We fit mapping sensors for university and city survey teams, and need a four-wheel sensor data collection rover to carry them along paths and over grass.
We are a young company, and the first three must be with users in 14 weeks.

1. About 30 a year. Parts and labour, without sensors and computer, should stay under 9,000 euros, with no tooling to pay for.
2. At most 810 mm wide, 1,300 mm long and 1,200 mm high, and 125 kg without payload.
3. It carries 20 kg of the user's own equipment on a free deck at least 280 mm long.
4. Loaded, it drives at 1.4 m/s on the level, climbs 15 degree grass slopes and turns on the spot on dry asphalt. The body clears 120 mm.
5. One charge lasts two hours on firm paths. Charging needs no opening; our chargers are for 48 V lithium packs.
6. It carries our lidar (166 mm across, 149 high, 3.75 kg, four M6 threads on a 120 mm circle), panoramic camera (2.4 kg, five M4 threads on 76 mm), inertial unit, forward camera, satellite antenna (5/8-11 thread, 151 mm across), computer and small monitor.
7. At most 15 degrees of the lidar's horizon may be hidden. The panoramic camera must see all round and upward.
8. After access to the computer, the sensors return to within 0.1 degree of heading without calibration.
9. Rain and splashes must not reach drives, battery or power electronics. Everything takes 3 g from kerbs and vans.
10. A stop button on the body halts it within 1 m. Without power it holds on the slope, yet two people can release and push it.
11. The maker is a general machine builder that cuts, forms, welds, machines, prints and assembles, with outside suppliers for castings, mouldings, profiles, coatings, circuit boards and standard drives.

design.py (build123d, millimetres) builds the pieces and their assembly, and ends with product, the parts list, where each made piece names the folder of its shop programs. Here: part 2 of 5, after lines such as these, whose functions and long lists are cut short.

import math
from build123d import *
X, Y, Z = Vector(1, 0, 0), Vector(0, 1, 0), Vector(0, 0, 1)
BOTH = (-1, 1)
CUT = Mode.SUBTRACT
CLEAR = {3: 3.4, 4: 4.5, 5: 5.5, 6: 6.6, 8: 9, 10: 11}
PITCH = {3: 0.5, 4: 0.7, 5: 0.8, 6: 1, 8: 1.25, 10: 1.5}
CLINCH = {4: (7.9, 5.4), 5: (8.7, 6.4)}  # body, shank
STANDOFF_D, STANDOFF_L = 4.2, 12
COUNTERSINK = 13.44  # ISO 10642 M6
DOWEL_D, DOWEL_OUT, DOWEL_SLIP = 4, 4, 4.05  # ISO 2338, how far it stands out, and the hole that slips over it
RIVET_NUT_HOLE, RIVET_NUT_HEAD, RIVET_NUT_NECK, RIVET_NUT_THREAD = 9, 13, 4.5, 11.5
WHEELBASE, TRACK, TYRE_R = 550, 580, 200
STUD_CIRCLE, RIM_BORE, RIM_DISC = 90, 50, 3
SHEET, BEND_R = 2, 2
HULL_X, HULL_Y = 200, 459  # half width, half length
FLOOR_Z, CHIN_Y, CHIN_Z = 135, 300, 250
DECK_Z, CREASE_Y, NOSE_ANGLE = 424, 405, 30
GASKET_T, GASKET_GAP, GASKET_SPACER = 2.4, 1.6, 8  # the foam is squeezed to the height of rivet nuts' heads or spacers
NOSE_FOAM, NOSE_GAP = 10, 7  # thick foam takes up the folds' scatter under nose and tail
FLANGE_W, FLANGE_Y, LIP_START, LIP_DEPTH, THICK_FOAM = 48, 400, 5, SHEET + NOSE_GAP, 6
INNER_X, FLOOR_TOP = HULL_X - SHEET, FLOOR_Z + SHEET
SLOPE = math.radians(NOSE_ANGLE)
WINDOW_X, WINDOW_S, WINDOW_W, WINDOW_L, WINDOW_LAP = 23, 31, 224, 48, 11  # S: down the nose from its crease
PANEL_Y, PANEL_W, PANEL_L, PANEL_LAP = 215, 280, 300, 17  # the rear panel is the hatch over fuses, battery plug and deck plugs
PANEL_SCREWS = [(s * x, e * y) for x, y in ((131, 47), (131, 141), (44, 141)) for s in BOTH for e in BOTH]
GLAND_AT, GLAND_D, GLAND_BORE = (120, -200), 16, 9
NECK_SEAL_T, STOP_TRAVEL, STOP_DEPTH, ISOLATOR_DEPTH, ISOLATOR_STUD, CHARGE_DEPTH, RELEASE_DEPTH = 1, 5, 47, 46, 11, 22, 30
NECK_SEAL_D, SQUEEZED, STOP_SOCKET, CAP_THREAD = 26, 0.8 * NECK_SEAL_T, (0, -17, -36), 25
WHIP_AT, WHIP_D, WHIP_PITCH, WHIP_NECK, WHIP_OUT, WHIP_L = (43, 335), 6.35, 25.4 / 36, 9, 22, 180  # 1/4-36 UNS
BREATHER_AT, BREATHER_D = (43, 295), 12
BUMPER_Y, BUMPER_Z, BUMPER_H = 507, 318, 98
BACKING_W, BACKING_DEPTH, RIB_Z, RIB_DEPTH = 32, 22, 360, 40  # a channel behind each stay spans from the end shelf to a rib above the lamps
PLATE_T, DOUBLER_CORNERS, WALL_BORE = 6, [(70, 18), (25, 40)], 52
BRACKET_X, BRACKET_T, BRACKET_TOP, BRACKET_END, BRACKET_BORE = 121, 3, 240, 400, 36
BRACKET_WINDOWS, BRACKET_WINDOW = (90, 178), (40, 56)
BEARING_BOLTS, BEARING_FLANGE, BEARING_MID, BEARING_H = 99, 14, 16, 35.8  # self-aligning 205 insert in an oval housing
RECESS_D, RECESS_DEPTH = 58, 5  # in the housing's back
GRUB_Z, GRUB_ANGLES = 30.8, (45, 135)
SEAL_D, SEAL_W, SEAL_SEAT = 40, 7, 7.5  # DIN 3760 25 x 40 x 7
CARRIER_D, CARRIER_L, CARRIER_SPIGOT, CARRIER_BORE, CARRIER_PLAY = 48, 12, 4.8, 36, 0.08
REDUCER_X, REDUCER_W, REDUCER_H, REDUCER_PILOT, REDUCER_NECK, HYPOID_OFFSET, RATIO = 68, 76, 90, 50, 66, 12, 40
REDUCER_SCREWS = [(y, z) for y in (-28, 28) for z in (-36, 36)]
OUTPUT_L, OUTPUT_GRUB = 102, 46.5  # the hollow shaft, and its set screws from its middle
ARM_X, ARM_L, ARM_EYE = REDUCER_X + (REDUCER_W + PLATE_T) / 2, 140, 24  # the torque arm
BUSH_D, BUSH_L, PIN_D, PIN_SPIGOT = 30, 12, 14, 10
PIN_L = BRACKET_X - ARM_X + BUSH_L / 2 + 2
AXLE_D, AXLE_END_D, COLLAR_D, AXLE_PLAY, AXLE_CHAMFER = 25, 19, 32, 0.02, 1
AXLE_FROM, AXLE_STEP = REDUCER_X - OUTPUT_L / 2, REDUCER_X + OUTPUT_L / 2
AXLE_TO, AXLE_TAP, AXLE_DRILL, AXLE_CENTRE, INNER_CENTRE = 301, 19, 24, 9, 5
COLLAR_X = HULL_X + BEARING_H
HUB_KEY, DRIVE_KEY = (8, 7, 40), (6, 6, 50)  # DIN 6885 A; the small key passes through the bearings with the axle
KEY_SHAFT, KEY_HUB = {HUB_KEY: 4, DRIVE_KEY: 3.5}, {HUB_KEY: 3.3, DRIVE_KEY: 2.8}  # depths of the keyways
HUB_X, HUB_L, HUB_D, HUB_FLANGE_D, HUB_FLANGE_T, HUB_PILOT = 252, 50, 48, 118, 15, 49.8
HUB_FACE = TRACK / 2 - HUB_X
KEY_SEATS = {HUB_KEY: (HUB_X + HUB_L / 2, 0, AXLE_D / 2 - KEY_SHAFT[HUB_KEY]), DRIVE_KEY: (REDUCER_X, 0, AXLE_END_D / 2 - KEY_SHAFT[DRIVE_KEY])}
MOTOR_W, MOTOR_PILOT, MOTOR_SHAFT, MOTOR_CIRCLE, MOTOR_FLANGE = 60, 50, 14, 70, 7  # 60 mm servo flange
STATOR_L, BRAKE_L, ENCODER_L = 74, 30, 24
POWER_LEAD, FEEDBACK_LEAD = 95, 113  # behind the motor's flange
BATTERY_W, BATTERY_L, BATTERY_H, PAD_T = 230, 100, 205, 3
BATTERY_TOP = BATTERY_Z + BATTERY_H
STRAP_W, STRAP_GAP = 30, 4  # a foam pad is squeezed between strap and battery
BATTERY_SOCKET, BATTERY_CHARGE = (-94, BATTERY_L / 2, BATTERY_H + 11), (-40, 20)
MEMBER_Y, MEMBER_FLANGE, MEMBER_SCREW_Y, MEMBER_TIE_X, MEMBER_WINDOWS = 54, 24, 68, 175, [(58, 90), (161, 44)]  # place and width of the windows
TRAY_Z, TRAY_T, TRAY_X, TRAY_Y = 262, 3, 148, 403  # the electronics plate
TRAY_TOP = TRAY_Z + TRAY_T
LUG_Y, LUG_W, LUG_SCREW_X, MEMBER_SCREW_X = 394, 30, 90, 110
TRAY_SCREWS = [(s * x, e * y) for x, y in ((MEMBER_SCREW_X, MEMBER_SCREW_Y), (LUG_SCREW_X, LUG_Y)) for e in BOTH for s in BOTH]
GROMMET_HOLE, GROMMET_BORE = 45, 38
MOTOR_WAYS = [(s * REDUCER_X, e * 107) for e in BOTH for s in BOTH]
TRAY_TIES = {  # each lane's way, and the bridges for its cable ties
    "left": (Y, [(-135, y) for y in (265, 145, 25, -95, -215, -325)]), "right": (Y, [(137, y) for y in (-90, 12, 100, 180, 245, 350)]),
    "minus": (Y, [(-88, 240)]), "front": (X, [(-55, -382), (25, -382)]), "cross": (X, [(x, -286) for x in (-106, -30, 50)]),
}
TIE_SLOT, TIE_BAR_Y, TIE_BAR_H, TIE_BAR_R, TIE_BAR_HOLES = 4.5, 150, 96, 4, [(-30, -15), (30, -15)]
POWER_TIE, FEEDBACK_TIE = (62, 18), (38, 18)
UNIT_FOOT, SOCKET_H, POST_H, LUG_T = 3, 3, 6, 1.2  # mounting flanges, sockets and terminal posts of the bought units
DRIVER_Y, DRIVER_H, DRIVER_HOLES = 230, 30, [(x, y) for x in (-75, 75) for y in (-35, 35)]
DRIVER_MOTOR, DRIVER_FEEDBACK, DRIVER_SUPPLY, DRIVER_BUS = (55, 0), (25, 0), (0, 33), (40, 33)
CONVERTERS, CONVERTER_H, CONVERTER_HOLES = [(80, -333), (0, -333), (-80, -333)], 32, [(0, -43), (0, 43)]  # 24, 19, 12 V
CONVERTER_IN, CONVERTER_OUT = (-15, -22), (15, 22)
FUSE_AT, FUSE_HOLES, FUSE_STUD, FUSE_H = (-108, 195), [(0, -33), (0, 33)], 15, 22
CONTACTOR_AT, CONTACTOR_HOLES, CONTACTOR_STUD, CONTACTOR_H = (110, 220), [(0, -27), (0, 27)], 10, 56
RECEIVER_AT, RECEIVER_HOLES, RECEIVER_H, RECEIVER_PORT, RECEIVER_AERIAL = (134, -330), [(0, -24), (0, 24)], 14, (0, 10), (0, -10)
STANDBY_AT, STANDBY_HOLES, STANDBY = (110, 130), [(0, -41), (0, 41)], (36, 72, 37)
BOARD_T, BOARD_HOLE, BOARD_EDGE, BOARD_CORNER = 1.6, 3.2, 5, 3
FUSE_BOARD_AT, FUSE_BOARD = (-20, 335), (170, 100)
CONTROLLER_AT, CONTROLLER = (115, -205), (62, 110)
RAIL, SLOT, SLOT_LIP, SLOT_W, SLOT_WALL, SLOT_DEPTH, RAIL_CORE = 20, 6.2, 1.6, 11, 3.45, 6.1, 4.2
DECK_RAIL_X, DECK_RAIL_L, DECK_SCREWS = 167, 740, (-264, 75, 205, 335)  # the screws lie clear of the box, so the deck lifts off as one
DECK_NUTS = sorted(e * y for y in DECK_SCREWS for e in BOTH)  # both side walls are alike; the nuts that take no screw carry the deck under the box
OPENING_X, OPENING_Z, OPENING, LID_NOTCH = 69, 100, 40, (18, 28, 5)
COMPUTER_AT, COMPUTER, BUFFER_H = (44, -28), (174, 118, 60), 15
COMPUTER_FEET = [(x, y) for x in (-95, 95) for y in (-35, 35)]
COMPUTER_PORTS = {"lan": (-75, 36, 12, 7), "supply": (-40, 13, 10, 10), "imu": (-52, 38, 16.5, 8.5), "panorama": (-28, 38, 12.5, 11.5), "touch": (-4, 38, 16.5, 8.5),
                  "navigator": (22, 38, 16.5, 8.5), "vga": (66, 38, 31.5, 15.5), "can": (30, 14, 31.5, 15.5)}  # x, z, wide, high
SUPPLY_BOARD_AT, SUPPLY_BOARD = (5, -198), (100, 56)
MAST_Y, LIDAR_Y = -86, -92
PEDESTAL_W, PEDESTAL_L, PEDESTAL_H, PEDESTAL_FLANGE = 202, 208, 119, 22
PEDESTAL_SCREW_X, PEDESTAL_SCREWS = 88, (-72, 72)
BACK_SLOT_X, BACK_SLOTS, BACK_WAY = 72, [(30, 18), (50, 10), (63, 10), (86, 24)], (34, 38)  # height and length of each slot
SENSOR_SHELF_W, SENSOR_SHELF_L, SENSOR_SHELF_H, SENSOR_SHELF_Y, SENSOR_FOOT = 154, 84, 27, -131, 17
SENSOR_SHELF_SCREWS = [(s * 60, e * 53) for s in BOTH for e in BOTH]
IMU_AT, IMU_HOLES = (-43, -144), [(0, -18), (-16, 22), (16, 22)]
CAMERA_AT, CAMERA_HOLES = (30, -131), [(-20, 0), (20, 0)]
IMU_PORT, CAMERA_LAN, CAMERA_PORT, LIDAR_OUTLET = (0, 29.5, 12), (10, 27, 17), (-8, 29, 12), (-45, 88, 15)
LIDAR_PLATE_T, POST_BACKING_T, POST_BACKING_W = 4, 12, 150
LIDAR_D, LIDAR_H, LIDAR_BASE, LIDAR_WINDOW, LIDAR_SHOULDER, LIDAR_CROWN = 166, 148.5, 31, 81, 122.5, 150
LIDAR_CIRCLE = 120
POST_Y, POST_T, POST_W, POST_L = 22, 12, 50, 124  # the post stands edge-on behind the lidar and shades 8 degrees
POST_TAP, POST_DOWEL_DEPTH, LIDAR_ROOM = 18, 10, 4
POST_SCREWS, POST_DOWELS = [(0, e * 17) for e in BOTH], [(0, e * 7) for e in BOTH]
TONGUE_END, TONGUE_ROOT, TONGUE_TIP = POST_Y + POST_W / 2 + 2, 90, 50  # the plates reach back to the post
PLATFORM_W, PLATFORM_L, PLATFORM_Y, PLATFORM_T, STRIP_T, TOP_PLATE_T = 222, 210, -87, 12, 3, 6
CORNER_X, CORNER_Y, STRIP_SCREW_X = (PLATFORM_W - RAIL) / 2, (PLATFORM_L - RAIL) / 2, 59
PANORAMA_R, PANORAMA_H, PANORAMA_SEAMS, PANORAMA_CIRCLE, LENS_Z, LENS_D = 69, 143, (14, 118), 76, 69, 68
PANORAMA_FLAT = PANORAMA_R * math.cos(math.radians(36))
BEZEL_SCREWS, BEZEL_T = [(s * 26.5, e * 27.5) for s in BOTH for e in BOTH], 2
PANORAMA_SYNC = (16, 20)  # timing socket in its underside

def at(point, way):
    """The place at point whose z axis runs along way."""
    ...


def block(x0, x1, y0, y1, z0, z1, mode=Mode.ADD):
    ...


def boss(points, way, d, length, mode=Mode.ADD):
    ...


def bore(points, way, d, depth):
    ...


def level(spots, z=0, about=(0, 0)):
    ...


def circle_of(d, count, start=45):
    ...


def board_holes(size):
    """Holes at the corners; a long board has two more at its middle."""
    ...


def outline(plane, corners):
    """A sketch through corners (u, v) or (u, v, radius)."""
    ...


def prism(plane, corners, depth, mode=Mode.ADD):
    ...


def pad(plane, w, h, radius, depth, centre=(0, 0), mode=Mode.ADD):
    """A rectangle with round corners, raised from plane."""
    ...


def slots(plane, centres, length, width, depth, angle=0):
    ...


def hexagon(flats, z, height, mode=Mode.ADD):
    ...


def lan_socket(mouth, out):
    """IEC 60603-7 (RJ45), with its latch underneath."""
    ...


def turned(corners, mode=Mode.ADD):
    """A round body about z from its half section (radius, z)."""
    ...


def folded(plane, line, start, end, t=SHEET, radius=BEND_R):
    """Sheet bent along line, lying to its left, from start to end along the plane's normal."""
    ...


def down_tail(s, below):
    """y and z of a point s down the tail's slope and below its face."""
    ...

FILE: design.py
def make_square_grommet():
    with BuildPart() as ring:
        pad(Plane.XY, OPENING, OPENING, 2, SHEET)
        for z in (-1, SHEET):
            pad(Plane.XY.offset(z), OPENING + 3, OPENING + 3, 3, 1)
        pad(Plane.XY.offset(-1), OPENING - 2, OPENING - 2, 1.5, SHEET + 2, mode=CUT)
    return ring.part


# Mast

def make_pedestal_side():
    """A tray whose outer face is x = 0."""
    y, h, f = PEDESTAL_L / 2, PEDESTAL_H, PEDESTAL_FLANGE
    short, relief = y - 10, BEND_R + SHEET + 1
    with BuildPart() as side:
        folded(Plane.XY, [(-f, -y), (0, -y), (0, y), (-f, y)], 0, h)
        for z in (0, h - relief):
            block(-SHEET, 0, -short - SHEET, short + SHEET, z, z + relief, CUT)
        folded(Plane.XZ, [(-f, 0), (0, 0), (0, h), (-f, h)], -short, short)
        bore([(PEDESTAL_SCREW_X - PEDESTAL_W / 2, v, 0) for v in PEDESTAL_SCREWS], Z, CLINCH[5][1], h)
        for z, length in BACK_SLOTS:
            slots(Plane.YZ, [(e * BACK_SLOT_X, z) for e in BOTH], length, 8, -SHEET, 90)
        bore([(-12, -y, h / 2)], Y, CLEAR[3], 2 * y)
    return side.part


def make_pedestal_back():
    with BuildPart() as back:
        pad(Plane.XZ, PEDESTAL_W - 10, PEDESTAL_H, 2, SHEET, (0, PEDESTAL_H / 2))
        for z, length in BACK_SLOTS:
            slots(Plane.XZ, [(s * BACK_SLOT_X, z) for s in BOTH], length, 8, SHEET, 90)
        bore([(s * 54, 0, 94) for s in BOTH], -Y, CLEAR[6], SHEET)
        bore([(BACK_WAY[0], 0, BACK_WAY[1])], -Y, GROMMET_HOLE, SHEET)
        pad(Plane.XZ, TONGUE_ROOT + 4, 2 * POST_BACKING_T + 2, 2, SHEET, (0, PEDESTAL_H), CUT)  # for the post backing
    return back.part


def make_sensor_shelf():
    y, h = SENSOR_SHELF_L / 2, SENSOR_SHELF_H
    with BuildPart() as shelf:
        folded(Plane.YZ, [(y + SENSOR_FOOT, SHEET), (y, SHEET), (y, h), (-y, h), (-y, SHEET), (-y - SENSOR_FOOT, SHEET)], -SENSOR_SHELF_W / 2, SENSOR_SHELF_W / 2)
        bore(level(SENSOR_SHELF_SCREWS), Z, CLEAR[4], SHEET)
        bore(level(IMU_HOLES, h, (IMU_AT[0], IMU_AT[1] - SENSOR_SHELF_Y)), -Z, CLEAR[3], SHEET)
        bore(level(CAMERA_HOLES, h, (CAMERA_AT[0], CAMERA_AT[1] - SENSOR_SHELF_Y)), -Z, CLEAR[3], SHEET)
    return shelf.part


def make_imu():
    with BuildPart() as case:
        pad(Plane.XY, 42, 57, 3, 3)
        pad(Plane.XY.offset(3), 40, 55, 3, 20.5)
        chamfer(case.edges().group_by(Axis.Z)[-1], 2)
        pad(Plane.XY.offset(3), 9, 8, 3, 7, (0, -27.5), CUT)
        boss([IMU_PORT], -Y, 12, 2)
        bore(level(IMU_HOLES), Z, 3, 8)
    return case.part


def make_forward_camera():
    with BuildPart() as camera:
        pad(Plane.XZ.offset(-27), 60, 60, 3, 54, (0, 30))
        boss([(0, -27, 30)], -Y, 32, 12)
        boss([(0, -39, 30)], -Y, 38, 15)
        bore([(0, -54, 30)], Y, 32, 3)
        bore([(0, -54, 30)], Y, 18, 6)
        lan_socket(CAMERA_LAN, Y)
        boss([CAMERA_PORT], -Y, 10, 2)  # supply socket
        bore(level(CAMERA_HOLES), Z, 3, 8)
    return camera.part


def make_forward_lens():
    with BuildPart() as lens:
        boss([(0, -48, 30)], -Y, 18, 4)
        fillet(lens.edges().sort_by(Axis.Y)[0], 2.5)
    return lens.part


def tongued(width, front, back, middle, radius):
    """Corners of a plate from front to back, with a tongue that reaches on to the post; its origin is at y = middle."""
    half = [(width / 2, front, radius), (width / 2, back, radius), (TONGUE_ROOT / 2, back, 6), (TONGUE_TIP / 2, TONGUE_END, 6)]
    return [(x, y - middle, r) for x, y, r in half] + [(-x, y - middle, r) for x, y, r in half[::-1]]


def make_lidar_plate():
    with BuildPart() as plate:
        prism(Plane.XY, tongued(PEDESTAL_W, MAST_Y - PEDESTAL_L / 2, MAST_Y + PEDESTAL_L / 2, MAST_Y, 4), LIDAR_PLATE_T)
        bore([(s * PEDESTAL_SCREW_X, y, 0) for s in BOTH for y in PEDESTAL_SCREWS], Z, CLEAR[5], LIDAR_PLATE_T)
        bore(level(circle_of(LIDAR_CIRCLE, 4), 0, (0, LIDAR_Y - MAST_Y)), Z, CLEAR[6], LIDAR_PLATE_T)
        bore(level(POST_SCREWS, 0, (0, POST_Y - MAST_Y)), Z, CLEAR[6], LIDAR_PLATE_T)
        bore(level(POST_DOWELS, 0, (0, POST_Y - MAST_Y)), Z, DOWEL_SLIP, LIDAR_PLATE_T)
    return plate.part


def make_post_backing():
    """It lies under the lidar plate and leads the post's moment into the lidar's four screws"""
    with BuildPart() as plate:
        prism(Plane.XY, tongued(POST_BACKING_W, LIDAR_Y - LIDAR_CIRCLE / 2 + 6, MAST_Y + PEDESTAL_L / 2 - 8, LIDAR_Y, 6), POST_BACKING_T)
        bore([(0, 0, 0)], Z, LIDAR_CIRCLE / 2, POST_BACKING_T)
        bore(level(circle_of(LIDAR_CIRCLE, 4)) + level(POST_SCREWS, 0, (0, POST_Y - LIDAR_Y)), Z, CLEAR[6], POST_BACKING_T)
    return plate.part


def make_mast_post():
    """A flat steel bar with ground ends; it alone carries the camera platform, clear of the lidar"""
    with BuildPart() as post:
        block(-POST_T / 2, POST_T / 2, -POST_W / 2, POST_W / 2, 0, POST_L)
        for z, way in ((0, Z), (POST_L, -Z)):
            bore(level(POST_SCREWS, z), way, 6, POST_TAP)
            bore(level(POST_SCREWS, z), way, 6 - PITCH[6], POST_TAP + 3 * PITCH[6])
            bore(level(POST_DOWELS, z), way, DOWEL_D, POST_DOWEL_DEPTH)
    return post.part


def make_lidar_base():
    r = LIDAR_D / 2
    ribs = [p for z in (10, 15, 20) for p in ((r, z), (r - 0.8, z + 0.8), (r, z + 1.6))]
    with BuildPart() as base:
        turned([(0, 0), (r - 2, 0), (r, 2), *ribs, (r, LIDAR_BASE), (10, LIDAR_BASE), (10, LIDAR_BASE + 60), (0, LIDAR_BASE + 60)])
        boss([LIDAR_OUTLET], -Y, 14, 28)
        bore(level(circle_of(LIDAR_CIRCLE, 4)), Z, 6, 14)
    return base.part


def make_lidar_window():
    r = LIDAR_D / 2 - 0.5
    with BuildPart() as window:
        turned([(r - 3, LIDAR_BASE), (r, LIDAR_BASE), (r, LIDAR_BASE + LIDAR_WINDOW), (r - 3, LIDAR_BASE + LIDAR_WINDOW)])
    return window.part


def make_lidar_cap():
    r, z, crown = LIDAR_D / 2, LIDAR_BASE + LIDAR_WINDOW, LIDAR_CROWN / 2
    with BuildPart() as cap:
        turned([(0, z), (r, z), (r, LIDAR_SHOULDER, 3), (crown, LIDAR_SHOULDER), (crown, LIDAR_H, 10), (0, LIDAR_H)])
    return cap.part


def make_lidar_rotor():
    """The turning optical head"""
    z = LIDAR_BASE
    with BuildPart() as rotor:
        turned([(10.05, z + 0.05), (20, z + 0.05), (20, z + 3), (72, z + 3), (72, z + 78), (20, z + 78), (20, z + LIDAR_WINDOW - 0.1), (0, z + LIDAR_WINDOW - 0.1), (0, z + 61), (10.05, z + 61)])
        bore([(s * 24, -75, z + 40) for s in BOTH], Y, 42, 25)  # sending and receiving lenses
    return rotor.part


def platform_holes():
    return [(s * x, e * CORNER_Y) for x in (CORNER_X, STRIP_SCREW_X) for s in BOTH for e in BOTH]


def make_platform_plate():
    post = (0, POST_Y - PLATFORM_Y)
    with BuildPart() as plate:
        prism(Plane.XY, tongued(PLATFORM_W, PLATFORM_Y - PLATFORM_L / 2, PLATFORM_Y + PLATFORM_L / 2, PLATFORM_Y, 3), PLATFORM_T)
        bore([(0, LIDAR_Y - PLATFORM_Y, 0)], Z, LIDAR_D + 2 * LIDAR_ROOM, PLATFORM_T)
        bore(level(platform_holes()), Z, 5, PLATFORM_T)
        bore(level(POST_DOWELS, 0, post), Z, DOWEL_SLIP, PLATFORM_T)
        with Locations(*level(POST_SCREWS, PLATFORM_T, post)):
            CounterSinkHole(CLEAR[6] / 2, COUNTERSINK / 2, counter_sink_angle=90)
    return plate.part


def make_platform_strip():
    with BuildPart() as strip:
        pad(Plane.XY, PLATFORM_W, RAIL, 2, STRIP_T)
        bore([(s * x, 0, 0) for s in BOTH for x in (STRIP_SCREW_X, CORNER_X)], Z, CLEAR[5], STRIP_T)
    return strip.part


def make_camera_plate():
    with BuildPart() as plate:
        pad(Plane.XY, PLATFORM_W, PLATFORM_L, 3, TOP_PLATE_T)
        bore(level(platform_holes()[:4]), Z, 6, TOP_PLATE_T)
        bore(level(circle_of(PANORAMA_CIRCLE, 5, 90), 0, (0, LIDAR_Y - PLATFORM_Y)), Z, CLEAR[4], TOP_PLATE_T)
        bore([(0, LIDAR_Y - PLATFORM_Y, 0)], Z, 30, TOP_PLATE_T)
        bore(level([PANORAMA_SYNC], 0, (0, LIDAR_Y - PLATFORM_Y)), Z, 10, TOP_PLATE_T)
    return plate.part


def lens_seats():
    """Five lenses look outward and one upward."""
    return [Rot(0, 0, 72 * k) * Pos(0, -PANORAMA_FLAT, LENS_Z) * Rot(90, 0, 0) for k in range(5)] + [Pos(0, 0, PANORAMA_H)]


def make_panorama_body():
    with BuildPart() as body:
        for z0, z1 in zip((0, *PANORAMA_SEAMS), (*PANORAMA_SEAMS, PANORAMA_H)):
            with BuildPart() as tier:
                prism(Plane.XY.offset(z0), [(*p, 5) for p in circle_of(2 * PANORAMA_R, 5, 90)], z1 - z0)
                chamfer(tier.edges().group_by(Axis.Z)[0] + tier.edges().group_by(Axis.Z)[-1], 0.8)
        bore(level(circle_of(PANORAMA_CIRCLE, 5, 90)), Z, 4, 10)
        bore([(0, 0, 0)], Z, 12, 8)
        pad(Plane.XY, 4.2, 4.6, 0.2, 3, PANORAMA_SYNC, CUT)  # JST GH 2
    return body.part


def make_lens_bezel():
    """A ring with four ears."""
    half = [(26, 0), (32, 33, 4), (0, 27), (-32, 33, 4)]
    with BuildPart() as bezel:
        prism(Plane.XY, half + [(-c[0], -c[1], *c[2:]) for c in half], BEZEL_T)
        turned([(0, 0), (LENS_D / 2, 0), (LENS_D / 2, 2.5), (LENS_D / 2 - 2, 4), (0, 4)])
        bore([(0, 0, 1)], Z, LENS_D - 9, 3)
        bore(level(BEZEL_SCREWS), Z, 2, BEZEL_T)
    return bezel.part


def make_bezel_screw():
    """It comes with the camera; its thread in the case is left off"""
    with BuildPart() as screw:
        turned([(0, 1.4), (1.3, 1.4), (1.9, 0.8), (1.9, 0), *shank(2, BEZEL_T)])
        hexagon(1.3, 1.4, -0.9, CUT)
    return screw.part


def make_lens_glass():
    r = (LENS_D - 9) / 2
    with BuildPart() as glass:
        turned([(0, 1), (r, 1), (r, 3.5), (9, 1.6), (7, 3), (0, 3.5)])
    return glass.part


def make_panorama_plug():
    """Angled plug; its cable leaves toward +y."""
    with BuildPart() as plug:
        turned([(0, 7), (6, 7), (6, 0), (10, 0), (10, -16), (6, -17), (6, -25), (0, -25)])
        boss([(0, 0, -19)], Y, 9, 14)
    return plug.part


# Wheel drive: the axle is x, and x = 0 is the middle of the hull

def make_doubler():
    """It gives the outer bearing a flat seat on the side wall; its inner face is x = 0."""
    half = DOUBLER_CORNERS + [(-y, z) for y, z in DOUBLER_CORNERS[::-1]]
    with BuildPart() as plate:
        prism(Plane.YZ, [(s * y, s * z, 6) for s in (1, -1) for y, z in half], PLATE_T)
        bore([(0, 0, 0)], X, WALL_BORE, PLATE_T)
        bore([(0, e * BEARING_BOLTS / 2, 0) for e in BOTH], X, CLEAR[10], PLATE_T)
    return plate.part


def make_drive_bracket():
    """A web for the inner bearing, welded to floor, chin and cross member: with the side wall it takes the wheel's moment as two forces in their planes. It is drawn in the hull's y and z."""
    rise, start, axle = math.atan2(CHIN_Z - FLOOR_Z, HULL_Y - CHIN_Y), MEMBER_Y + SHEET, WHEELBASE / 2
    chin = lambda y: (y, FLOOR_Z + (y - CHIN_Y) * math.tan(rise) + SHEET / math.cos(rise))
    face, x = Plane.YZ.offset(-BRACKET_T / 2), -BRACKET_T / 2
    with BuildPart() as bracket:
        prism(face, [(start, FLOOR_TOP + 6), (start + 6, FLOOR_TOP), (CHIN_Y - 10, FLOOR_TOP), chin(CHIN_Y + 8), chin(BRACKET_END), (BRACKET_END, BRACKET_TOP, 15), (start, BRACKET_TOP)], BRACKET_T)
        for y in BRACKET_WINDOWS:
            pad(face, *BRACKET_WINDOW, 12, BRACKET_T, (y, (FLOOR_TOP + BRACKET_TOP) / 2), CUT)
        bore([(x, axle, TYRE_R)], X, BRACKET_BORE, BRACKET_T)
        bore([(x, axle + e * BEARING_BOLTS / 2, TYRE_R) for e in BOTH], X, CLEAR[10], BRACKET_T)
        bore([(x, axle - ARM_L, TYRE_R)], X, PIN_SPIGOT + 0.2, BRACKET_T)
    return bracket.part


def make_torque_arm():
    """The reducer rides on the axle, and only this arm keeps it from turning; it points toward +y."""
    w, h, tip, x = REDUCER_W / 2, REDUCER_H / 2, ARM_L + ARM_EYE, -PLATE_T / 2
    half = [(tip, ARM_EYE - 2, 20), (w, h, 8), (-w, h, 8)]
    with BuildPart() as arm:
        prism(Plane.YZ.offset(x), half + [(y, -z, r) for y, z, r in half[::-1]], PLATE_T)
        bore([(x, 0, 0)], X, REDUCER_PILOT + 0.3, PLATE_T)
        bore([(x, y, z) for y, z in REDUCER_SCREWS], X, CLEAR[6], PLATE_T)
        bore([(x, ARM_L, 0)], X, BUSH_D, PLATE_T)
    return arm.part


def make_torque_bush():
    """It is buttoned into the arm, and 0.3 tight on the pin."""
    r = BUSH_D / 2
    half = [(r, PLATE_T / 2), (r + 2.5, PLATE_T / 2), (r + 1, BUSH_L / 2), ((PIN_D - 0.3) / 2, BUSH_L / 2)]
    with BuildPart() as bush:
        turned(half + [(u, -z) for u, z in half[::-1]])
    return bush.part


def pin_profile():
    """The spigot that is welded into the drive bracket, up to its shoulder at z = 0; then the free end."""
    spigot, r = PIN_SPIGOT / 2, PIN_D / 2
    return [(spigot - 0.5, -2 * BRACKET_T), (spigot, 0.5 - 2 * BRACKET_T), (spigot, 0), (r, 0)], [(r - 1, PIN_L), (r, PIN_L - 2)]


def make_torque_pin():
    spigot, nose = pin_profile()
    with BuildPart() as pin:
        turned([(0, spigot[0][1]), *spigot, *nose[::-1], (0, PIN_L)])
    return pin.part


def carrier_profile():
    """Its outside, from the open side, z = 0, to the spigot that the outer bearing's housing centres."""
    spigot, step = (RECESS_D - CARRIER_PLAY) / 2, CARRIER_L - CARRIER_SPIGOT
    return [(CARRIER_D / 2 - 0.5, 0), (CARRIER_D / 2, 0.5), (CARRIER_D / 2, step), (spigot, step), (spigot, CARRIER_L - 0.5), (spigot - 0.5, CARRIER_L)]


def carrier_seat():
    """Its inside, from the open side."""
    return [(SEAL_D / 2 + 0.4, 0), (SEAL_D / 2, 1.1), (SEAL_D / 2, SEAL_SEAT), (CARRIER_BORE / 2, SEAL_SEAT), (CARRIER_BORE / 2, CARRIER_L)]


def make_seal_carrier():
    with BuildPart() as carrier:
        turned(carrier_profile() + carrier_seat()[::-1])
    return carrier.part


def make_axle_seal():
    """The air side is z = 0; the lips press on the axle, and the rubber outside is 0.25 tight in its seat."""
    r, out = AXLE_D / 2 - 0.1, (SEAL_D + 0.25) / 2
    with BuildPart() as seal:
        turned([(out - 0.5, 0), (out, 0.7), (out, SEAL_W - 0.7), (out - 0.5, SEAL_W), (out - 2, SEAL_W), (out - 2, 2), (r + 2.3, 2), (r + 2.6, 6.4), (r + 1.7, 6.7), (r, 5), (r + 1.5, 1.6), (r, 0.7), (r, 0.3), (r + 1.6, 0)])
    return seal.part


def axle_profile(stock=0):
    """From the wheel's end to the reducer's; stock is left on the seats for grinding."""
    seat, end, c = (AXLE_D - AXLE_PLAY) / 2, (AXLE_END_D - AXLE_PLAY) / 2, AXLE_CHAMFER
    outer = [(seat - c, AXLE_TO), (seat + stock, AXLE_TO - c - stock), (seat + stock, HUB_X), (COLLAR_D / 2, HUB_X)]
    inner = [(end - c, AXLE_FROM), (end + stock, AXLE_FROM + c + stock), (end + stock, AXLE_STEP), (seat - c, AXLE_STEP), (seat + stock, AXLE_STEP + 3), (seat + stock, COLLAR_X), (COLLAR_D / 2, COLLAR_X)]
    return outer, inner


def axle_keyways():
    """Centres of each keyway's round ends, its floor and its width."""
    return [(x - (length - wide) / 2, x + (length - wide) / 2, floor, wide) for (wide, _, length), (x, _, floor) in KEY_SEATS.items()]


def make_axle():
    """Along z, with the keyways toward +y."""
    outer, inner = axle_profile()
    with BuildPart() as axle:
        turned([(0, AXLE_TO), *outer, *inner[::-1], (0, AXLE_FROM)])
        bore([(0, 0, AXLE_TO)], -Z, 8, AXLE_TAP)
        bore([(0, 0, AXLE_TO)], -Z, 6.8, AXLE_DRILL)
        for z, way, centre in ((AXLE_TO, -Z, AXLE_CENTRE), (AXLE_FROM, Z, INNER_CENTRE)):
            with Locations(at((0, 0, z), way)):
                Cone(centre / 2, 0, centre / 2 * math.sqrt(3), align=(Align.CENTER, Align.CENTER, Align.MIN), mode=CUT)
        for start, end, floor, wide in axle_keyways():
            slots(Plane.ZX.offset(floor), [((start + end) / 2, 0)], end - start + wide, wide, wide)
    return axle.part


def hub_profile():
    """Its outside, from the rim's pilot to the axle's collar, z = 0."""
    pilot, flange, barrel = HUB_PILOT / 2, HUB_FLANGE_D / 2, HUB_D / 2
    return [(pilot - 1, HUB_L), (pilot, HUB_L - 1), (pilot, HUB_FACE), (flange, HUB_FACE)], [(barrel - 1, 0), (barrel, 1), (barrel, HUB_FACE - HUB_FLANGE_T - 5), (barrel + 5, HUB_FACE - HUB_FLANGE_T), (flange, HUB_FACE - HUB_FLANGE_T)]


def make_hub():
    """Along z, with the keyway toward +x."""
    (outer, inner), r, c = hub_profile(), AXLE_D / 2, AXLE_CHAMFER
    with BuildPart() as hub:
        turned([*outer, *inner[::-1], (r + c, 0), (r, c), (r, HUB_L - c), (r + c, HUB_L)])
        block(0, r + KEY_HUB[HUB_KEY], -HUB_KEY[0] / 2, HUB_KEY[0] / 2, 0, HUB_L, CUT)
        bore(level(circle_of(STUD_CIRCLE, 4), HUB_FACE), -Z, 10, HUB_FLANGE_T)
    return hub.part


def make_key(wide, high, length):
    with BuildPart() as key:
        with BuildSketch():
            SlotOverall(length, wide)
        extrude(amount=high)
        chamfer(key.edges().group_by(Axis.Z)[0] + key.edges().group_by(Axis.Z)[-1], 0.3)
    return key.part


def make_bearing_housing():
    lean = math.acos((34 - 15.5) / (BEARING_BOLTS / 2))
    quarter = [(BEARING_BOLTS / 2 + 15.5 * math.cos(lean), 15.5 * math.sin(lean)), (34 * math.cos(lean), 34 * math.sin(lean))]
    half, bolts = quarter + [(-x, y) for x, y in quarter[::-1]], level(circle_of(BEARING_BOLTS, 2, 0))
    with BuildPart() as housing:
        prism(Plane.XY, half + [(-x, -y) for x, y in half], BEARING_FLANGE)
        boss(bolts, Z, 30.8, BEARING_FLANGE)
        turned([(0, 0), (33.9, 0), (33.9, BEARING_FLANGE), (32, BEARING_FLANGE), (31, 27), (0, 27)])
        boss([(0, 28, 21)], Y, 6, 12)  # grease nipple
        turned([(0, 0), (RECESS_D / 2, 0), (RECESS_D / 2, RECESS_DEPTH), (24, RECESS_DEPTH), (24, BEARING_MID - 8.5), (26, BEARING_MID - 8.5), (26, BEARING_MID + 8.5), (24, BEARING_MID + 8.5), (24, 27), (0, 27)], CUT)
        bore(bolts, Z, 11.5, BEARING_FLANGE)
    return housing.part


def make_bearing_outer_ring():
    with BuildPart() as ring:
        turned([(r, BEARING_MID + z) for r, z in ((16.9, -7.3), (22, -7.3), (22, -8.5), (26, -8.5), (26, 8.5), (22, 8.5), (22, 7.3), (16.9, 7.3))])
    return ring.part


def grub_ways():
    return [X.rotate(Axis.Z, a) for a in GRUB_ANGLES]


def make_bearing_inner_ring():
    r = AXLE_D / 2
    with BuildPart() as ring:
        turned([(r + 0.6, 1.7), (16.85, 1.7), (16.85, BEARING_H), (r + 0.6, BEARING_H), (r, BEARING_H - 0.6), (r, 2.3)])
        for way in grub_ways():
            bore([(0, 0, GRUB_Z)], way, 6, 20)
    return ring.part


def make_reducer_housing():
    """About its output, x; the motor's flange is toward +y."""
    w = REDUCER_W / 2
    with BuildPart() as housing:
        pad(Plane.YZ.offset(-w), REDUCER_W, REDUCER_H, 8, REDUCER_W)
        pad(Plane.XZ, MOTOR_W, MOTOR_W, 4, -REDUCER_NECK, (0, HYPOID_OFFSET))
        boss([(-w - 4, 0, 0)], X, REDUCER_PILOT, REDUCER_W + 8)
        chamfer(housing.edges().group_by(Axis.X)[0] + housing.edges().group_by(Axis.X)[-1], 0.8)
        bore([(-22, 0, 0)], X, 70, 44)
        bore([(-w - 4, 0, 0)], X, 40, REDUCER_W + 8)
        bore([(0, REDUCER_NECK, HYPOID_OFFSET)], -Y, 25, 40)
        bore([(0, REDUCER_NECK - 12, HYPOID_OFFSET)], -Y, 29, 8)
        bore([(0, REDUCER_NECK, HYPOID_OFFSET)], -Y, MOTOR_PILOT, 4)
        bore([(x, REDUCER_NECK, HYPOID_OFFSET + z) for x, z in circle_of(MOTOR_CIRCLE, 4)], -Y, 5, 12)
        for s in BOTH:
            bore([(s * w, y, z) for y, z in REDUCER_SCREWS], X * -s, 6, 14)
    return housing.part


def output_grub_ways():
    return [Y.rotate(Axis.X, a) for a in GRUB_ANGLES]


def make_reducer_output():
    """Hollow shaft with the hypoid crown wheel; either end takes two set screws."""
    w, r, key = OUTPUT_L / 2, AXLE_END_D / 2, DRIVE_KEY[0] / 2
    with BuildPart() as output:
        boss([(-w, 0, 0)], X, 39.94, OUTPUT_L)
        bore([(-w, 0, 0)], X, AXLE_END_D, OUTPUT_L)
        chamfer(output.edges().filter_by(GeomType.CIRCLE), 0.6)
        revolve(outline(Plane.XY, [(-21.95, 15), (-21.95, 22), (7.5, 22), (7.5, 34), (19.5, 34), (19.5, 22), (21.95, 22), (21.95, 15)]), Axis.X)
        block(-w, w, -key, key, 0, r + KEY_HUB[DRIVE_KEY], CUT)
        for way in output_grub_ways():
            bore([(s * OUTPUT_GRUB, 0, 0) for s in BOTH], way, 6, 21)
    return output.part


def make_reducer_pinion():
    """Like the motor, it is drawn along z from the motor's flange."""
    with BuildPart() as pinion:
        turned([(MOTOR_SHAFT / 2, 4.5), (12.47, 4.5), (12.47, 12.05), (14, 12.05), (14, 19.95), (12.47, 19.95), (12.47, 31), (7, 31), (6.5, 42), (0, 42), (0, 28), (MOTOR_SHAFT / 2, 28)])
        block(-2.5, 2.5, 0, MOTOR_SHAFT / 2 + 2.3, 4.5, 28, CUT)
    return pinion.part


def motor_section():
    """The corners are cut away for the flange screws."""
    w, c = MOTOR_W / 2, 12
    return [(w, -c), (w, c), (c, w), (-c, w), (-w, c), (-w, -c), (-c, -w), (c, -w)]


def make_motor_stator():
    with BuildPart() as stator:
        pad(Plane.XY, MOTOR_W, MOTOR_W, 4, -MOTOR_FLANGE)
        prism(Plane.XY, motor_section(), -STATOR_L)
        turned([(0, 0), (MOTOR_PILOT / 2 - 0.02, 0), (MOTOR_PILOT / 2 - 0.02, 2.5), (MOTOR_PILOT / 2 - 0.5, 3), (0, 3)])
        bore([(0, 0, 3)], -Z, 15, STATOR_L + 3)
        bore([(0, 0, -12)], -Z, 31, STATOR_L - 24)
        bore(level(circle_of(MOTOR_CIRCLE, 4)), -Z, CLEAR[5], MOTOR_FLANGE)
    return stator.part


def make_motor_rotor():
    """Shaft with its key, magnets, brake disc and encoder disc."""
    r, disc, tail = MOTOR_SHAFT / 2 - 0.005, -STATOR_L - 4, -STATOR_L - BRAKE_L - 6
    with BuildPart() as rotor:
        turned([(0, 27), (r - 0.5, 27), (r, 26.5), (r, 3), (7.47, 3), (7.47, -12.05), (15, -12.05), (15, 12.05 - STATOR_L), (7.47, 12.05 - STATOR_L), (7.47, disc), (21, disc), (21, disc - 3),
                (4, disc - 3), (4, tail), (16, tail), (16, tail - 1), (0, tail - 1)])
        block(-2.5, 2.5, 0, MOTOR_SHAFT / 2 + 2, 6, 24)
    return rotor.part


def make_motor_brake():
    with BuildPart() as brake:
        prism(Plane.XY.offset(-STATOR_L), motor_section(), -BRAKE_L)
        bore([(0, 0, -STATOR_L)], -Z, 46, 7.3)
        bore([(0, 0, -STATOR_L)], -Z, 12, BRAKE_L)
        boss([(0, MOTOR_W / 2, -POWER_LEAD)], Y, 14, 5)
    return brake.part


def make_motor_encoder():
    with BuildPart() as encoder:
        prism(Plane.XY.offset(-STATOR_L - BRAKE_L), motor_section(), -ENCODER_L)
        bore([(0, 0, -STATOR_L - BRAKE_L)], -Z, 48, ENCODER_L - 3)
        boss([(0, MOTOR_W / 2, -FEEDBACK_LEAD)], Y, 12, 5)
    return encoder.part


# Inside the hull

def make_cross_member():
    """A bulkhead beside the battery; its face toward the battery is y = 0."""
    h = TRAY_Z - FLOOR_TOP
    with BuildPart() as member:
        folded(Plane.YZ, [(MEMBER_FLANGE, h), (0, h), (0, 0)], -INNER_X, INNER_X)
        for x, wide in [(s * x, wide) for x, wide in MEMBER_WINDOWS for s in BOTH]:
            pad(Plane.XZ, wide, 70, 15, -SHEET, (x, h / 2 - 3), CUT)
        slots(Plane.XY.offset(h), [(s * MEMBER_TIE_X + e * TIE_SLOT, MEMBER_SCREW_Y - MEMBER_Y) for s in BOTH for e in BOTH], 8, 3, -SHEET, 90)
        bore([(x, MEMBER_SCREW_Y - MEMBER_Y, h) for x in (-MEMBER_SCREW_X, 0, MEMBER_SCREW_X)], -Z, CLINCH[5][1], SHEET)
    return member.part


def rib_corners(tongue=()):
    """Of a flat rib from wall to wall; its edge on the end wall is y = 0, and its corners clear the hull's seams."""
    half = [(INNER_X - 6, 0), (INNER_X, -6), (INNER_X, -RIB_DEPTH), *tongue]
    return half + [(-c[0], *c[1:]) for c in half[::-1]]


def make_bumper_rib():
    with BuildPart() as rib:
        prism(Plane.XY, rib_corners(), SHEET)
    return rib.part

def make_end_shelf():
    """The rib under the lamps; its two lugs carry the electronics plate."""
    screw, outer, inner = LUG_Y - HULL_Y + SHEET, LUG_SCREW_X + LUG_W / 2, LUG_SCREW_X - LUG_W / 2
    with BuildPart() as shelf:
        prism(Plane.XY, rib_corners([(outer, -RIB_DEPTH, 8), (outer, screw - 11, 4), (inner, screw - 11, 4), (inner, -RIB_DEPTH, 8)]), SHEET)
        bore([(s * LUG_SCREW_X, screw, 0) for s in BOTH], Z, CLINCH[5][1], SHEET)
    return shelf.part


def make_backing_plate():
    """A channel that stands on the end shelf; its back is y = 0."""
    w = BACKING_W / 2
    with BuildPart() as plate:
        folded(Plane.XY, [(w, -BACKING_DEPTH), (w, 0), (-w, 0), (-w, -BACKING_DEPTH)], 0, RIB_Z - TRAY_Z)
        bore([(0, 0, BUMPER_Z - TRAY_Z)], -Y, CLEAR[8], SHEET)
    return plate.part


def make_battery_tray():
    x = BATTERY_W / 2 + 0.5 + SHEET
    with BuildPart() as tray:
        folded(Plane.XZ, [(-x, 45), (-x, 0), (x, 0), (x, 45)], -40, 40)
        for s in BOTH:
            pad(Plane.XY, 60, 36, 8, SHEET, (s * 52, 0), CUT)  # welded to the belly round these openings
    return tray.part


def make_battery_pad():
    with BuildPart() as mat:
        pad(Plane.XY, BATTERY_W - 6, 80, 4, PAD_T)
    return mat.part


def make_battery_strap():
    y, h, foot = BATTERY_L / 2 + 1 + SHEET, BATTERY_TOP + STRAP_GAP - TRAY_TOP + SHEET, MEMBER_SCREW_Y + 9
    with BuildPart() as strap:
        folded(Plane.YZ, [(foot, SHEET), (y, SHEET), (y, h), (-y, h), (-y, SHEET), (-foot, SHEET)], -STRAP_W / 2, STRAP_W / 2)
        bore([(0, e * MEMBER_SCREW_Y, 0) for e in BOTH], Z, CLEAR[6], SHEET)
    return strap.part


def make_strap_pad():
    with BuildPart() as mat:
        pad(Plane.XY, STRAP_W, BATTERY_L - 10, 3, THICK_FOAM)
    return mat.part


def socket(spot, z, wide, deep):
    """The shroud of a socket on a unit's top; its mouth is SOCKET_H above z."""
    pad(Plane.XY.offset(z), wide + 3, deep + 3, 1, SOCKET_H, spot)
    pad(Plane.XY.offset(z + SOCKET_H), wide + 0.4, deep + 0.4, 0.2, -11, spot, CUT)


def xt60_socket(spot, z):
    socket(spot, z, 15.5, 8.2)
    boss([(spot[0] + s * 3.6, spot[1], z + SOCKET_H - 1) for s in BOTH], -Z, 4.3, 10)


def xt90_socket(spot, z):
    socket(spot, z, 21, 10)
    boss([(spot[0] + s * 5.5, spot[1], z + SOCKET_H - 1) for s in BOTH], -Z, 4.5, 10)


def terminal_studs(points, way, d):
    """Each stud with its nut, drawn down on a cable lug."""
    boss(points, way, d, 9)
    for point in points:
        prism(Plane(origin=point, z_dir=way).offset(LUG_T), circle_of(1.85 * d, 6, 0), 0.8 * d)


def make_battery():
    with BuildPart() as pack:
        block(-BATTERY_W / 2, BATTERY_W / 2, -BATTERY_L / 2, BATTERY_L / 2, 0, BATTERY_H)
        chamfer(pack.edges(), 3)
        outlet = Plane(origin=BATTERY_SOCKET, x_dir=X, z_dir=-Y)  # Anderson SB50: keyed, with shrouded contacts
        pad(outlet, 42, 26, 2, 45, (0, -2))
        pad(outlet, 36, 16.4, 0.5, 15, mode=CUT)
        pad(outlet, 2, 18, 0.5, 15)  # the wall between its poles
        boss([outlet.from_local_coords((s * 8, 0, 5)) for s in BOTH], -Y, 5, 11)
        xt60_socket(BATTERY_CHARGE, BATTERY_H)
    return pack.part


def tray_units():
    """The screw holes of the bought units and the tie bars on the electronics plate."""
    units = [((0, e * DRIVER_Y), DRIVER_HOLES) for e in BOTH] + [(c, CONVERTER_HOLES) for c in CONVERTERS]
    units += [(FUSE_AT, FUSE_HOLES), (CONTACTOR_AT, CONTACTOR_HOLES), (RECEIVER_AT, RECEIVER_HOLES), (STANDBY_AT, STANDBY_HOLES)]
    units += [((0, e * TIE_BAR_Y), [(x, e * y) for x, y in TIE_BAR_HOLES]) for e in BOTH]
    return [(u + x, v + y) for (u, v), holes in units for x, y in holes]


def tray_boards():
    return [(u + x, v + y) for (u, v), size in ((FUSE_BOARD_AT, FUSE_BOARD), (CONTROLLER_AT, CONTROLLER)) for x, y in board_holes(size)]


def make_electronics_plate():
    with BuildPart() as plate:
        pad(Plane.XY, 2 * TRAY_X, 2 * TRAY_Y, 8, TRAY_T)
        pad(Plane.XY, BATTERY_W + 10, BATTERY_L + 6, 4, TRAY_T, mode=CUT)
        bore(level(TRAY_SCREWS + [(0, e * MEMBER_SCREW_Y) for e in BOTH]), Z, CLEAR[6], TRAY_T)
        bore(level(MOTOR_WAYS), Z, GROMMET_HOLE, TRAY_T)
        bore(level(tray_units()), Z, CLINCH[4][1], TRAY_T)
        bore(level(tray_boards()), Z, STANDOFF_D, TRAY_T)
        for way, bridges in TRAY_TIES.values():
            slots(Plane.XY, [(x + s * TIE_SLOT * way.Y, y + s * TIE_SLOT * way.X) for x, y in bridges for s in BOTH], 8, 3, TRAY_T, 90 * way.Y)
    return plate.part


def make_tie_bar():
    """It holds the cables of two motors on their way to the driver, toward +y."""
    h, foot, top = TIE_BAR_H, 42, 76
    half = [(foot, 0), (foot, 20), (top, h - 20), (top, h)]
    with BuildPart() as bar:
        folded(Plane.YZ, [(28, h), (0, h), (0, TRAY_T), (-23, TRAY_T)], -top, top, TRAY_T, TIE_BAR_R)
        prism(Plane.XZ.offset(-40), half + [(-x, z) for x, z in half[::-1]], 80, Mode.INTERSECT)
        bore(level(TIE_BAR_HOLES), Z, CLEAR[4], TRAY_T)
        slots(Plane.XY.offset(h), [(s * x + e * TIE_SLOT, y) for x, y in (POWER_TIE, FEEDBACK_TIE) for s in BOTH for e in BOTH], 8, 3, -TRAY_T, 90)
    return bar.part


def unit_case(foot, body, height, holes):
    """A case on a mounting flange."""
    pad(Plane.XY, *foot, 3, UNIT_FOOT)
    pad(Plane.XY, *body, 3, height)
    bore(level(holes), Z, CLEAR[4], UNIT_FOOT)


def make_motor_driver():
    with BuildPart() as driver:
        unit_case((160, 90), (138, 88), DRIVER_H, DRIVER_HOLES)
        for s in BOTH:
            socket((s * DRIVER_MOTOR[0], DRIVER_MOTOR[1]), DRIVER_H, 18.4, 13)  # Mega-Fit 2x3
            socket((s * DRIVER_FEEDBACK[0], DRIVER_FEEDBACK[1]), DRIVER_H, 18.9, 6.9)  # Micro-Fit 2x6
            socket((s * DRIVER_BUS[0], DRIVER_BUS[1]), DRIVER_H, 9.9, 6.9)  # Micro-Fit 2x3
        xt90_socket(DRIVER_SUPPLY, DRIVER_H)
    return driver.part


def make_converter():
    with BuildPart() as converter:
        unit_case((30, 98), (74, 74), CONVERTER_H, CONVERTER_HOLES)
        with Locations(*[(x, 0, CONVERTER_H) for x in range(-30, 31, 6)]):
            Box(3, 26, 12, mode=CUT)  # cooling ribs
        socket(CONVERTER_IN, CONVERTER_H, 5.4, 9.6)  # Mini-Fit 2x1
        socket(CONVERTER_OUT, CONVERTER_H, 9.6, 9.6)  # Mini-Fit 2x2
    return converter.part


def make_main_fuse():
    with BuildPart() as holder:
        unit_case((20, 78), (24, 52), FUSE_H - POST_H, FUSE_HOLES)
        boss([(0, e * FUSE_STUD, 0) for e in BOTH], Z, 12, FUSE_H)
        terminal_studs([(0, e * FUSE_STUD, FUSE_H) for e in BOTH], Z, 5)
        block(-5, 5, -FUSE_STUD, FUSE_STUD, 0, FUSE_H - 1)
    return holder.part


def make_contactor():
    with BuildPart() as contactor:
        pad(Plane.XY, 20, 66, 6, UNIT_FOOT)
        turned([(0, 0), (20, 0), (20, CONTACTOR_H - POST_H, 2), (0, CONTACTOR_H - POST_H)])
        boss([(s * CONTACTOR_STUD, 0, 0) for s in BOTH], Z, 12, CONTACTOR_H)
        terminal_studs([(s * CONTACTOR_STUD, 0, CONTACTOR_H) for s in BOTH], Z, 5)
        bore(level(CONTACTOR_HOLES), Z, CLEAR[4], UNIT_FOOT)
    return contactor.part


def make_receiver():
    with BuildPart() as receiver:
        unit_case((16, 58), (22, 38), RECEIVER_H, RECEIVER_HOLES)
        socket(RECEIVER_PORT, RECEIVER_H, 9.8, 5.7)  # JST XH 3
        boss([(*RECEIVER_AERIAL, RECEIVER_H)], Z, 8, SOCKET_H)  # SMA
    return receiver.part


def make_standby_battery():
    with BuildPart() as pack:
        unit_case((20, STANDBY[1] + 20), STANDBY[:2], STANDBY[2], STANDBY_HOLES)
    return pack.part


def bare_board(size):
    with BuildPart() as board:
        pad(Plane.XY, *size, BOARD_CORNER, BOARD_T)
        bore(level(board_holes(size)), Z, BOARD_HOLE, BOARD_T)
    return board.part


def make_fuse_board():
    return bare_board(FUSE_BOARD)


def make_controller_board():
    return bare_board(CONTROLLER)


def make_supply_board():
    return bare_board(SUPPLY_BOARD)


def make_deck_gasket():
    """Its holes lie on x = 0."""
    inner, outer = HULL_X - FLANGE_W + 1 - DECK_RAIL_X, HULL_X - 5 - DECK_RAIL_X
    with BuildPart() as gasket:
        pad(Plane.XY, outer - inner, 2 * FLANGE_Y, 2, GASKET_T, ((inner + outer) / 2, 0))
        bore([(0, y, 0) for y in DECK_NUTS], Z, RIVET_NUT_HEAD + 2, GASKET_T)
    return gasket.part


def make_nose_gasket():
    with BuildPart() as gasket:
        pad(Plane.XY, 2 * INNER_X, WINDOW_L, 1, NOSE_FOAM)
        pad(Plane.XY, 2 * INNER_X - 40, WINDOW_L - 2 * WINDOW_LAP, 3, NOSE_FOAM, mode=CUT)
    return gasket.part


def make_corner_seal():
    """It closes the gap between deck gasket and nose gasket; it is drawn in the hull's y and z."""
    gasket, under = WINDOW_S - WINDOW_L / 2, LIP_DEPTH + SHEET
    corners = [down_tail(*p) for p in ((SHEET * math.tan(SLOPE / 2), SHEET), (gasket, SHEET), (gasket, LIP_DEPTH), (LIP_START, LIP_DEPTH), (LIP_START, under), (20, under), (20, under + 10))]
    with BuildPart() as seal:
        prism(Plane.YZ, [(FLANGE_Y, corners[-1][1]), (FLANGE_Y, DECK_Z - SHEET), *corners], THICK_FOAM)
    return seal.part


def make_panel_gasket():
    with BuildPart() as gasket:
        pad(Plane.XY, PANEL_W, PANEL_L, 6, GASKET_T)
        pad(Plane.XY, PANEL_W - 2 * PANEL_LAP, PANEL_L - 2 * PANEL_LAP, 6, GASKET_T, mode=CUT)
        bore(level(PANEL_SCREWS), Z, GASKET_SPACER + 0.2, GASKET_T)
    return gasket.part


def make_rear_panel():
    with BuildPart() as panel:
        pad(Plane.XY, PANEL_W, PANEL_L, 6, SHEET)
        bore(level(PANEL_SCREWS), Z, CLEAR[4], SHEET)
    return panel.part


def neck_groove(z):
    """The room for the sealing washer round a 22 mm neck."""
    turned([(11, z), (NECK_SEAL_D / 2 + 0.5, z), (NECK_SEAL_D / 2 + 0.5, z + SQUEEZED), (11, z + SQUEEZED)], CUT)


def make_stop_body():
    with BuildPart() as body:
        turned([(0, -13), (11, -13), (11, 0), (14.75, 0), (14.75, 11, 1.2), (9.15, 11), (9.15, 10 - STOP_TRAVEL), (0, 10 - STOP_TRAVEL)])
        neck_groove(0)
    return body.part


def make_stop_head():
    with BuildPart() as head:
        turned([(0, 10), (9, 10), (9, 20), (20, 20, 1.5), (20, 39, 9.5), (0, 39)])
    return head.part


def make_stop_contacts():
    with BuildPart() as contacts:
        pad(Plane.XY.offset(-13), 29.5, 29.5, 2, -6)
        for s in BOTH:
            block(-19, 19, s * 0.15, s * 9.85, -19, -STOP_DEPTH)
        header = Plane(origin=STOP_SOCKET, x_dir=X, z_dir=Y)  # 3.81 mm terminal plug, 4 poles
        pad(header, 19, 14, 1, 8)
        pad(header, 16.4, 11.4, 0.2, 6, mode=CUT)
    return contacts.part


def make_panel_nut():
    return make_back_nut(22, 27, 6)


def make_isolator():
    """Its body comes through the panel from below, and its nut from above."""
    with BuildPart() as switch:
        turned([(0, 16), (11, 16), (11, -SHEET), (22, -SHEET), (22, POST_H - ISOLATOR_DEPTH, 3), (0, POST_H - ISOLATOR_DEPTH)])
        boss([(0, e * ISOLATOR_STUD, -10) for e in BOTH], -Z, 14, ISOLATOR_DEPTH - 10)
        terminal_studs([(0, e * ISOLATOR_STUD, -ISOLATOR_DEPTH) for e in BOTH], -Z, 6)
        turned(isolator_stem(0.1), CUT)
        neck_groove(-SHEET - SQUEEZED)
    return switch.part


def isolator_stem(play=0):
    """The key's stem is captive behind a collar."""
    return [(0, 6 - play), (7 + play, 6 - play), (7 + play, 9 + play), (5 + play, 9 + play), (5 + play, 17), (0, 17)]


def make_isolator_key():
    with BuildPart() as key:
        turned(isolator_stem())
        boss([(0, 0, 16.1)], Z, 16, 8)
        pad(Plane.XZ.offset(-3), 20, 18, 4, 6, (0, 31))
    return key.part


def make_release_switch():
    with BuildPart() as switch:
        turned([(0, -RELEASE_DEPTH), (11, -RELEASE_DEPTH), (11, 0), (14.5, 0), (14.5, 5), (10, 16), (0, 16)])
        turned(isolator_stem(0.1), CUT)
        neck_groove(0)
    return switch.part


def make_charge_socket():
    """Its female contacts lie at the bottom of two narrow holes."""
    r = CAP_THREAD / 2
    with BuildPart() as inlet:
        turned([(0, -CHARGE_DEPTH), (11, -CHARGE_DEPTH), (11, 0), (14.5, 0), (14.5, 3), (r, 3), (r, 12), (10, 12), (10, 2), (8, 2), (8, 11), (0, 11)])
        bore([(s * 4, 0, 11) for s in BOTH], -Z, 3, 12)
        block(-1.5, 1.5, 7, 11, 2, 11)  # key
        neck_groove(0)
    return inlet.part


def make_charge_cap():
    with BuildPart() as cap:
        turned([(CAP_THREAD / 2, 4), (15, 4), (15, 15, 1.5), (0, 15), (0, 12), (CAP_THREAD / 2, 12)])
        bore(level(circle_of(31.5, 12), 4), Z, 3, 11)  # grip
    return cap.part


def make_whip():
    """Its knuckle is set so that the rod points along x."""
    with BuildPart() as whip:
        turned([(0, -WHIP_NECK), (WHIP_D / 2, -WHIP_NECK), (WHIP_D / 2, 0), (6.5, 0), (6.5, WHIP_OUT + 7, 2), (0, WHIP_OUT + 7)])
        revolve(outline(Plane.XY.offset(WHIP_OUT), [(0, 0), (0, 5), (WHIP_L, 3.5, 3), (WHIP_L, 0)]), Axis((0, 0, WHIP_OUT), X))
    return whip.part


def make_breather():
    """A membrane under its cap lets air pass, but no water; the passage is left off"""
    with BuildPart() as vent:
        hexagon(17, 0, 3)
        turned([(0, -10), (BREATHER_D / 2, -10), (BREATHER_D / 2, 3), (8, 3), (8, 8, 2), (0, 8)])
    return vent.part


def make_back_nut(d, flats, height):
    """Behind a sheet whose face is z = 0."""
    with BuildPart() as nut:
        hexagon(flats, -SHEET, -height)
        bore([(0, 0, 0)], -Z, d, SHEET + height)
    return nut.part


def make_gland():
    with BuildPart() as gland:
        hexagon(19, 0, 4)
        turned([(0, -8), (GLAND_D / 2, -8), (GLAND_D / 2, 6), (10.5, 6), (10.5, 23, 5), (0, 23)])
        bore([(0, 0, -8)], Z, GLAND_BORE, 31)
    return gland.part


def make_gland_nut():
    return make_back_nut(GLAND_D, 22, 5)


def grommet(panel):
    groove, lip = GROMMET_HOLE / 2, GROMMET_HOLE / 2 + 2.5
    with BuildPart() as ring:
        turned([(GROMMET_BORE / 2, -1), (GROMMET_BORE / 2 + 1, -2), (lip, -2), (lip, 0), (groove, 0), (groove, panel), (lip, panel), (lip, panel + 2), (GROMMET_BORE / 2 + 1, panel + 2), (GROMMET_BORE / 2, panel + 1)])
    return ring.part


def make_plate_grommet():
    return grommet(TRAY_T)


def make_wall_grommet():
    return grommet(SHEET)


def make_cable_entry(cables):
    """A rubber plug that closes round each cable (x, y, diameter); its slits are left off"""
    groove, lip = GROMMET_HOLE / 2, GROMMET_HOLE / 2 + 2.5
    with BuildPart() as entry:
        turned([(0, -2), (lip - 1, -2), (lip, 0), (groove, 0), (groove, SHEET), (lip, SHEET), (lip - 1, SHEET + 2), (0, SHEET + 2)])
        for x, y, d in cables:
            bore([(x, y, -2)], Z, d, SHEET + 4)
    return entry.part


# Inside the computer box

def make_computer():
    w, l, h = COMPUTER
    with BuildPart() as computer:
        unit_case((w + 30, 90), (w, l), h, COMPUTER_FEET)
        with Locations(*[(x, 0, h) for x in range(-80, 81, 10)]):
            Box(6, l, 20, mode=CUT)  # cooling ribs
        for port, (x, z, wide, high) in COMPUTER_PORTS.items():
            if port == "lan":
                lan_socket((x, -l / 2, z), -Y)
            else:  # a shroud round its insert
                pad(Plane.XZ.offset(l / 2), wide, high, 0.5, -13, (x, z), CUT)
                pad(Plane.XZ.offset(l / 2 - 1), wide - 6, high - 6, 0.5, -12, (x, z))
    return computer.part


def make_buffer():
    with BuildPart() as mount:
        boss([(0, 0, 0)], Z, 15, BUFFER_H)
        bore([(0, 0, 0)], Z, 4, 7)
        bore([(0, 0, BUFFER_H)], -Z, 4, 7)
    return mount.part
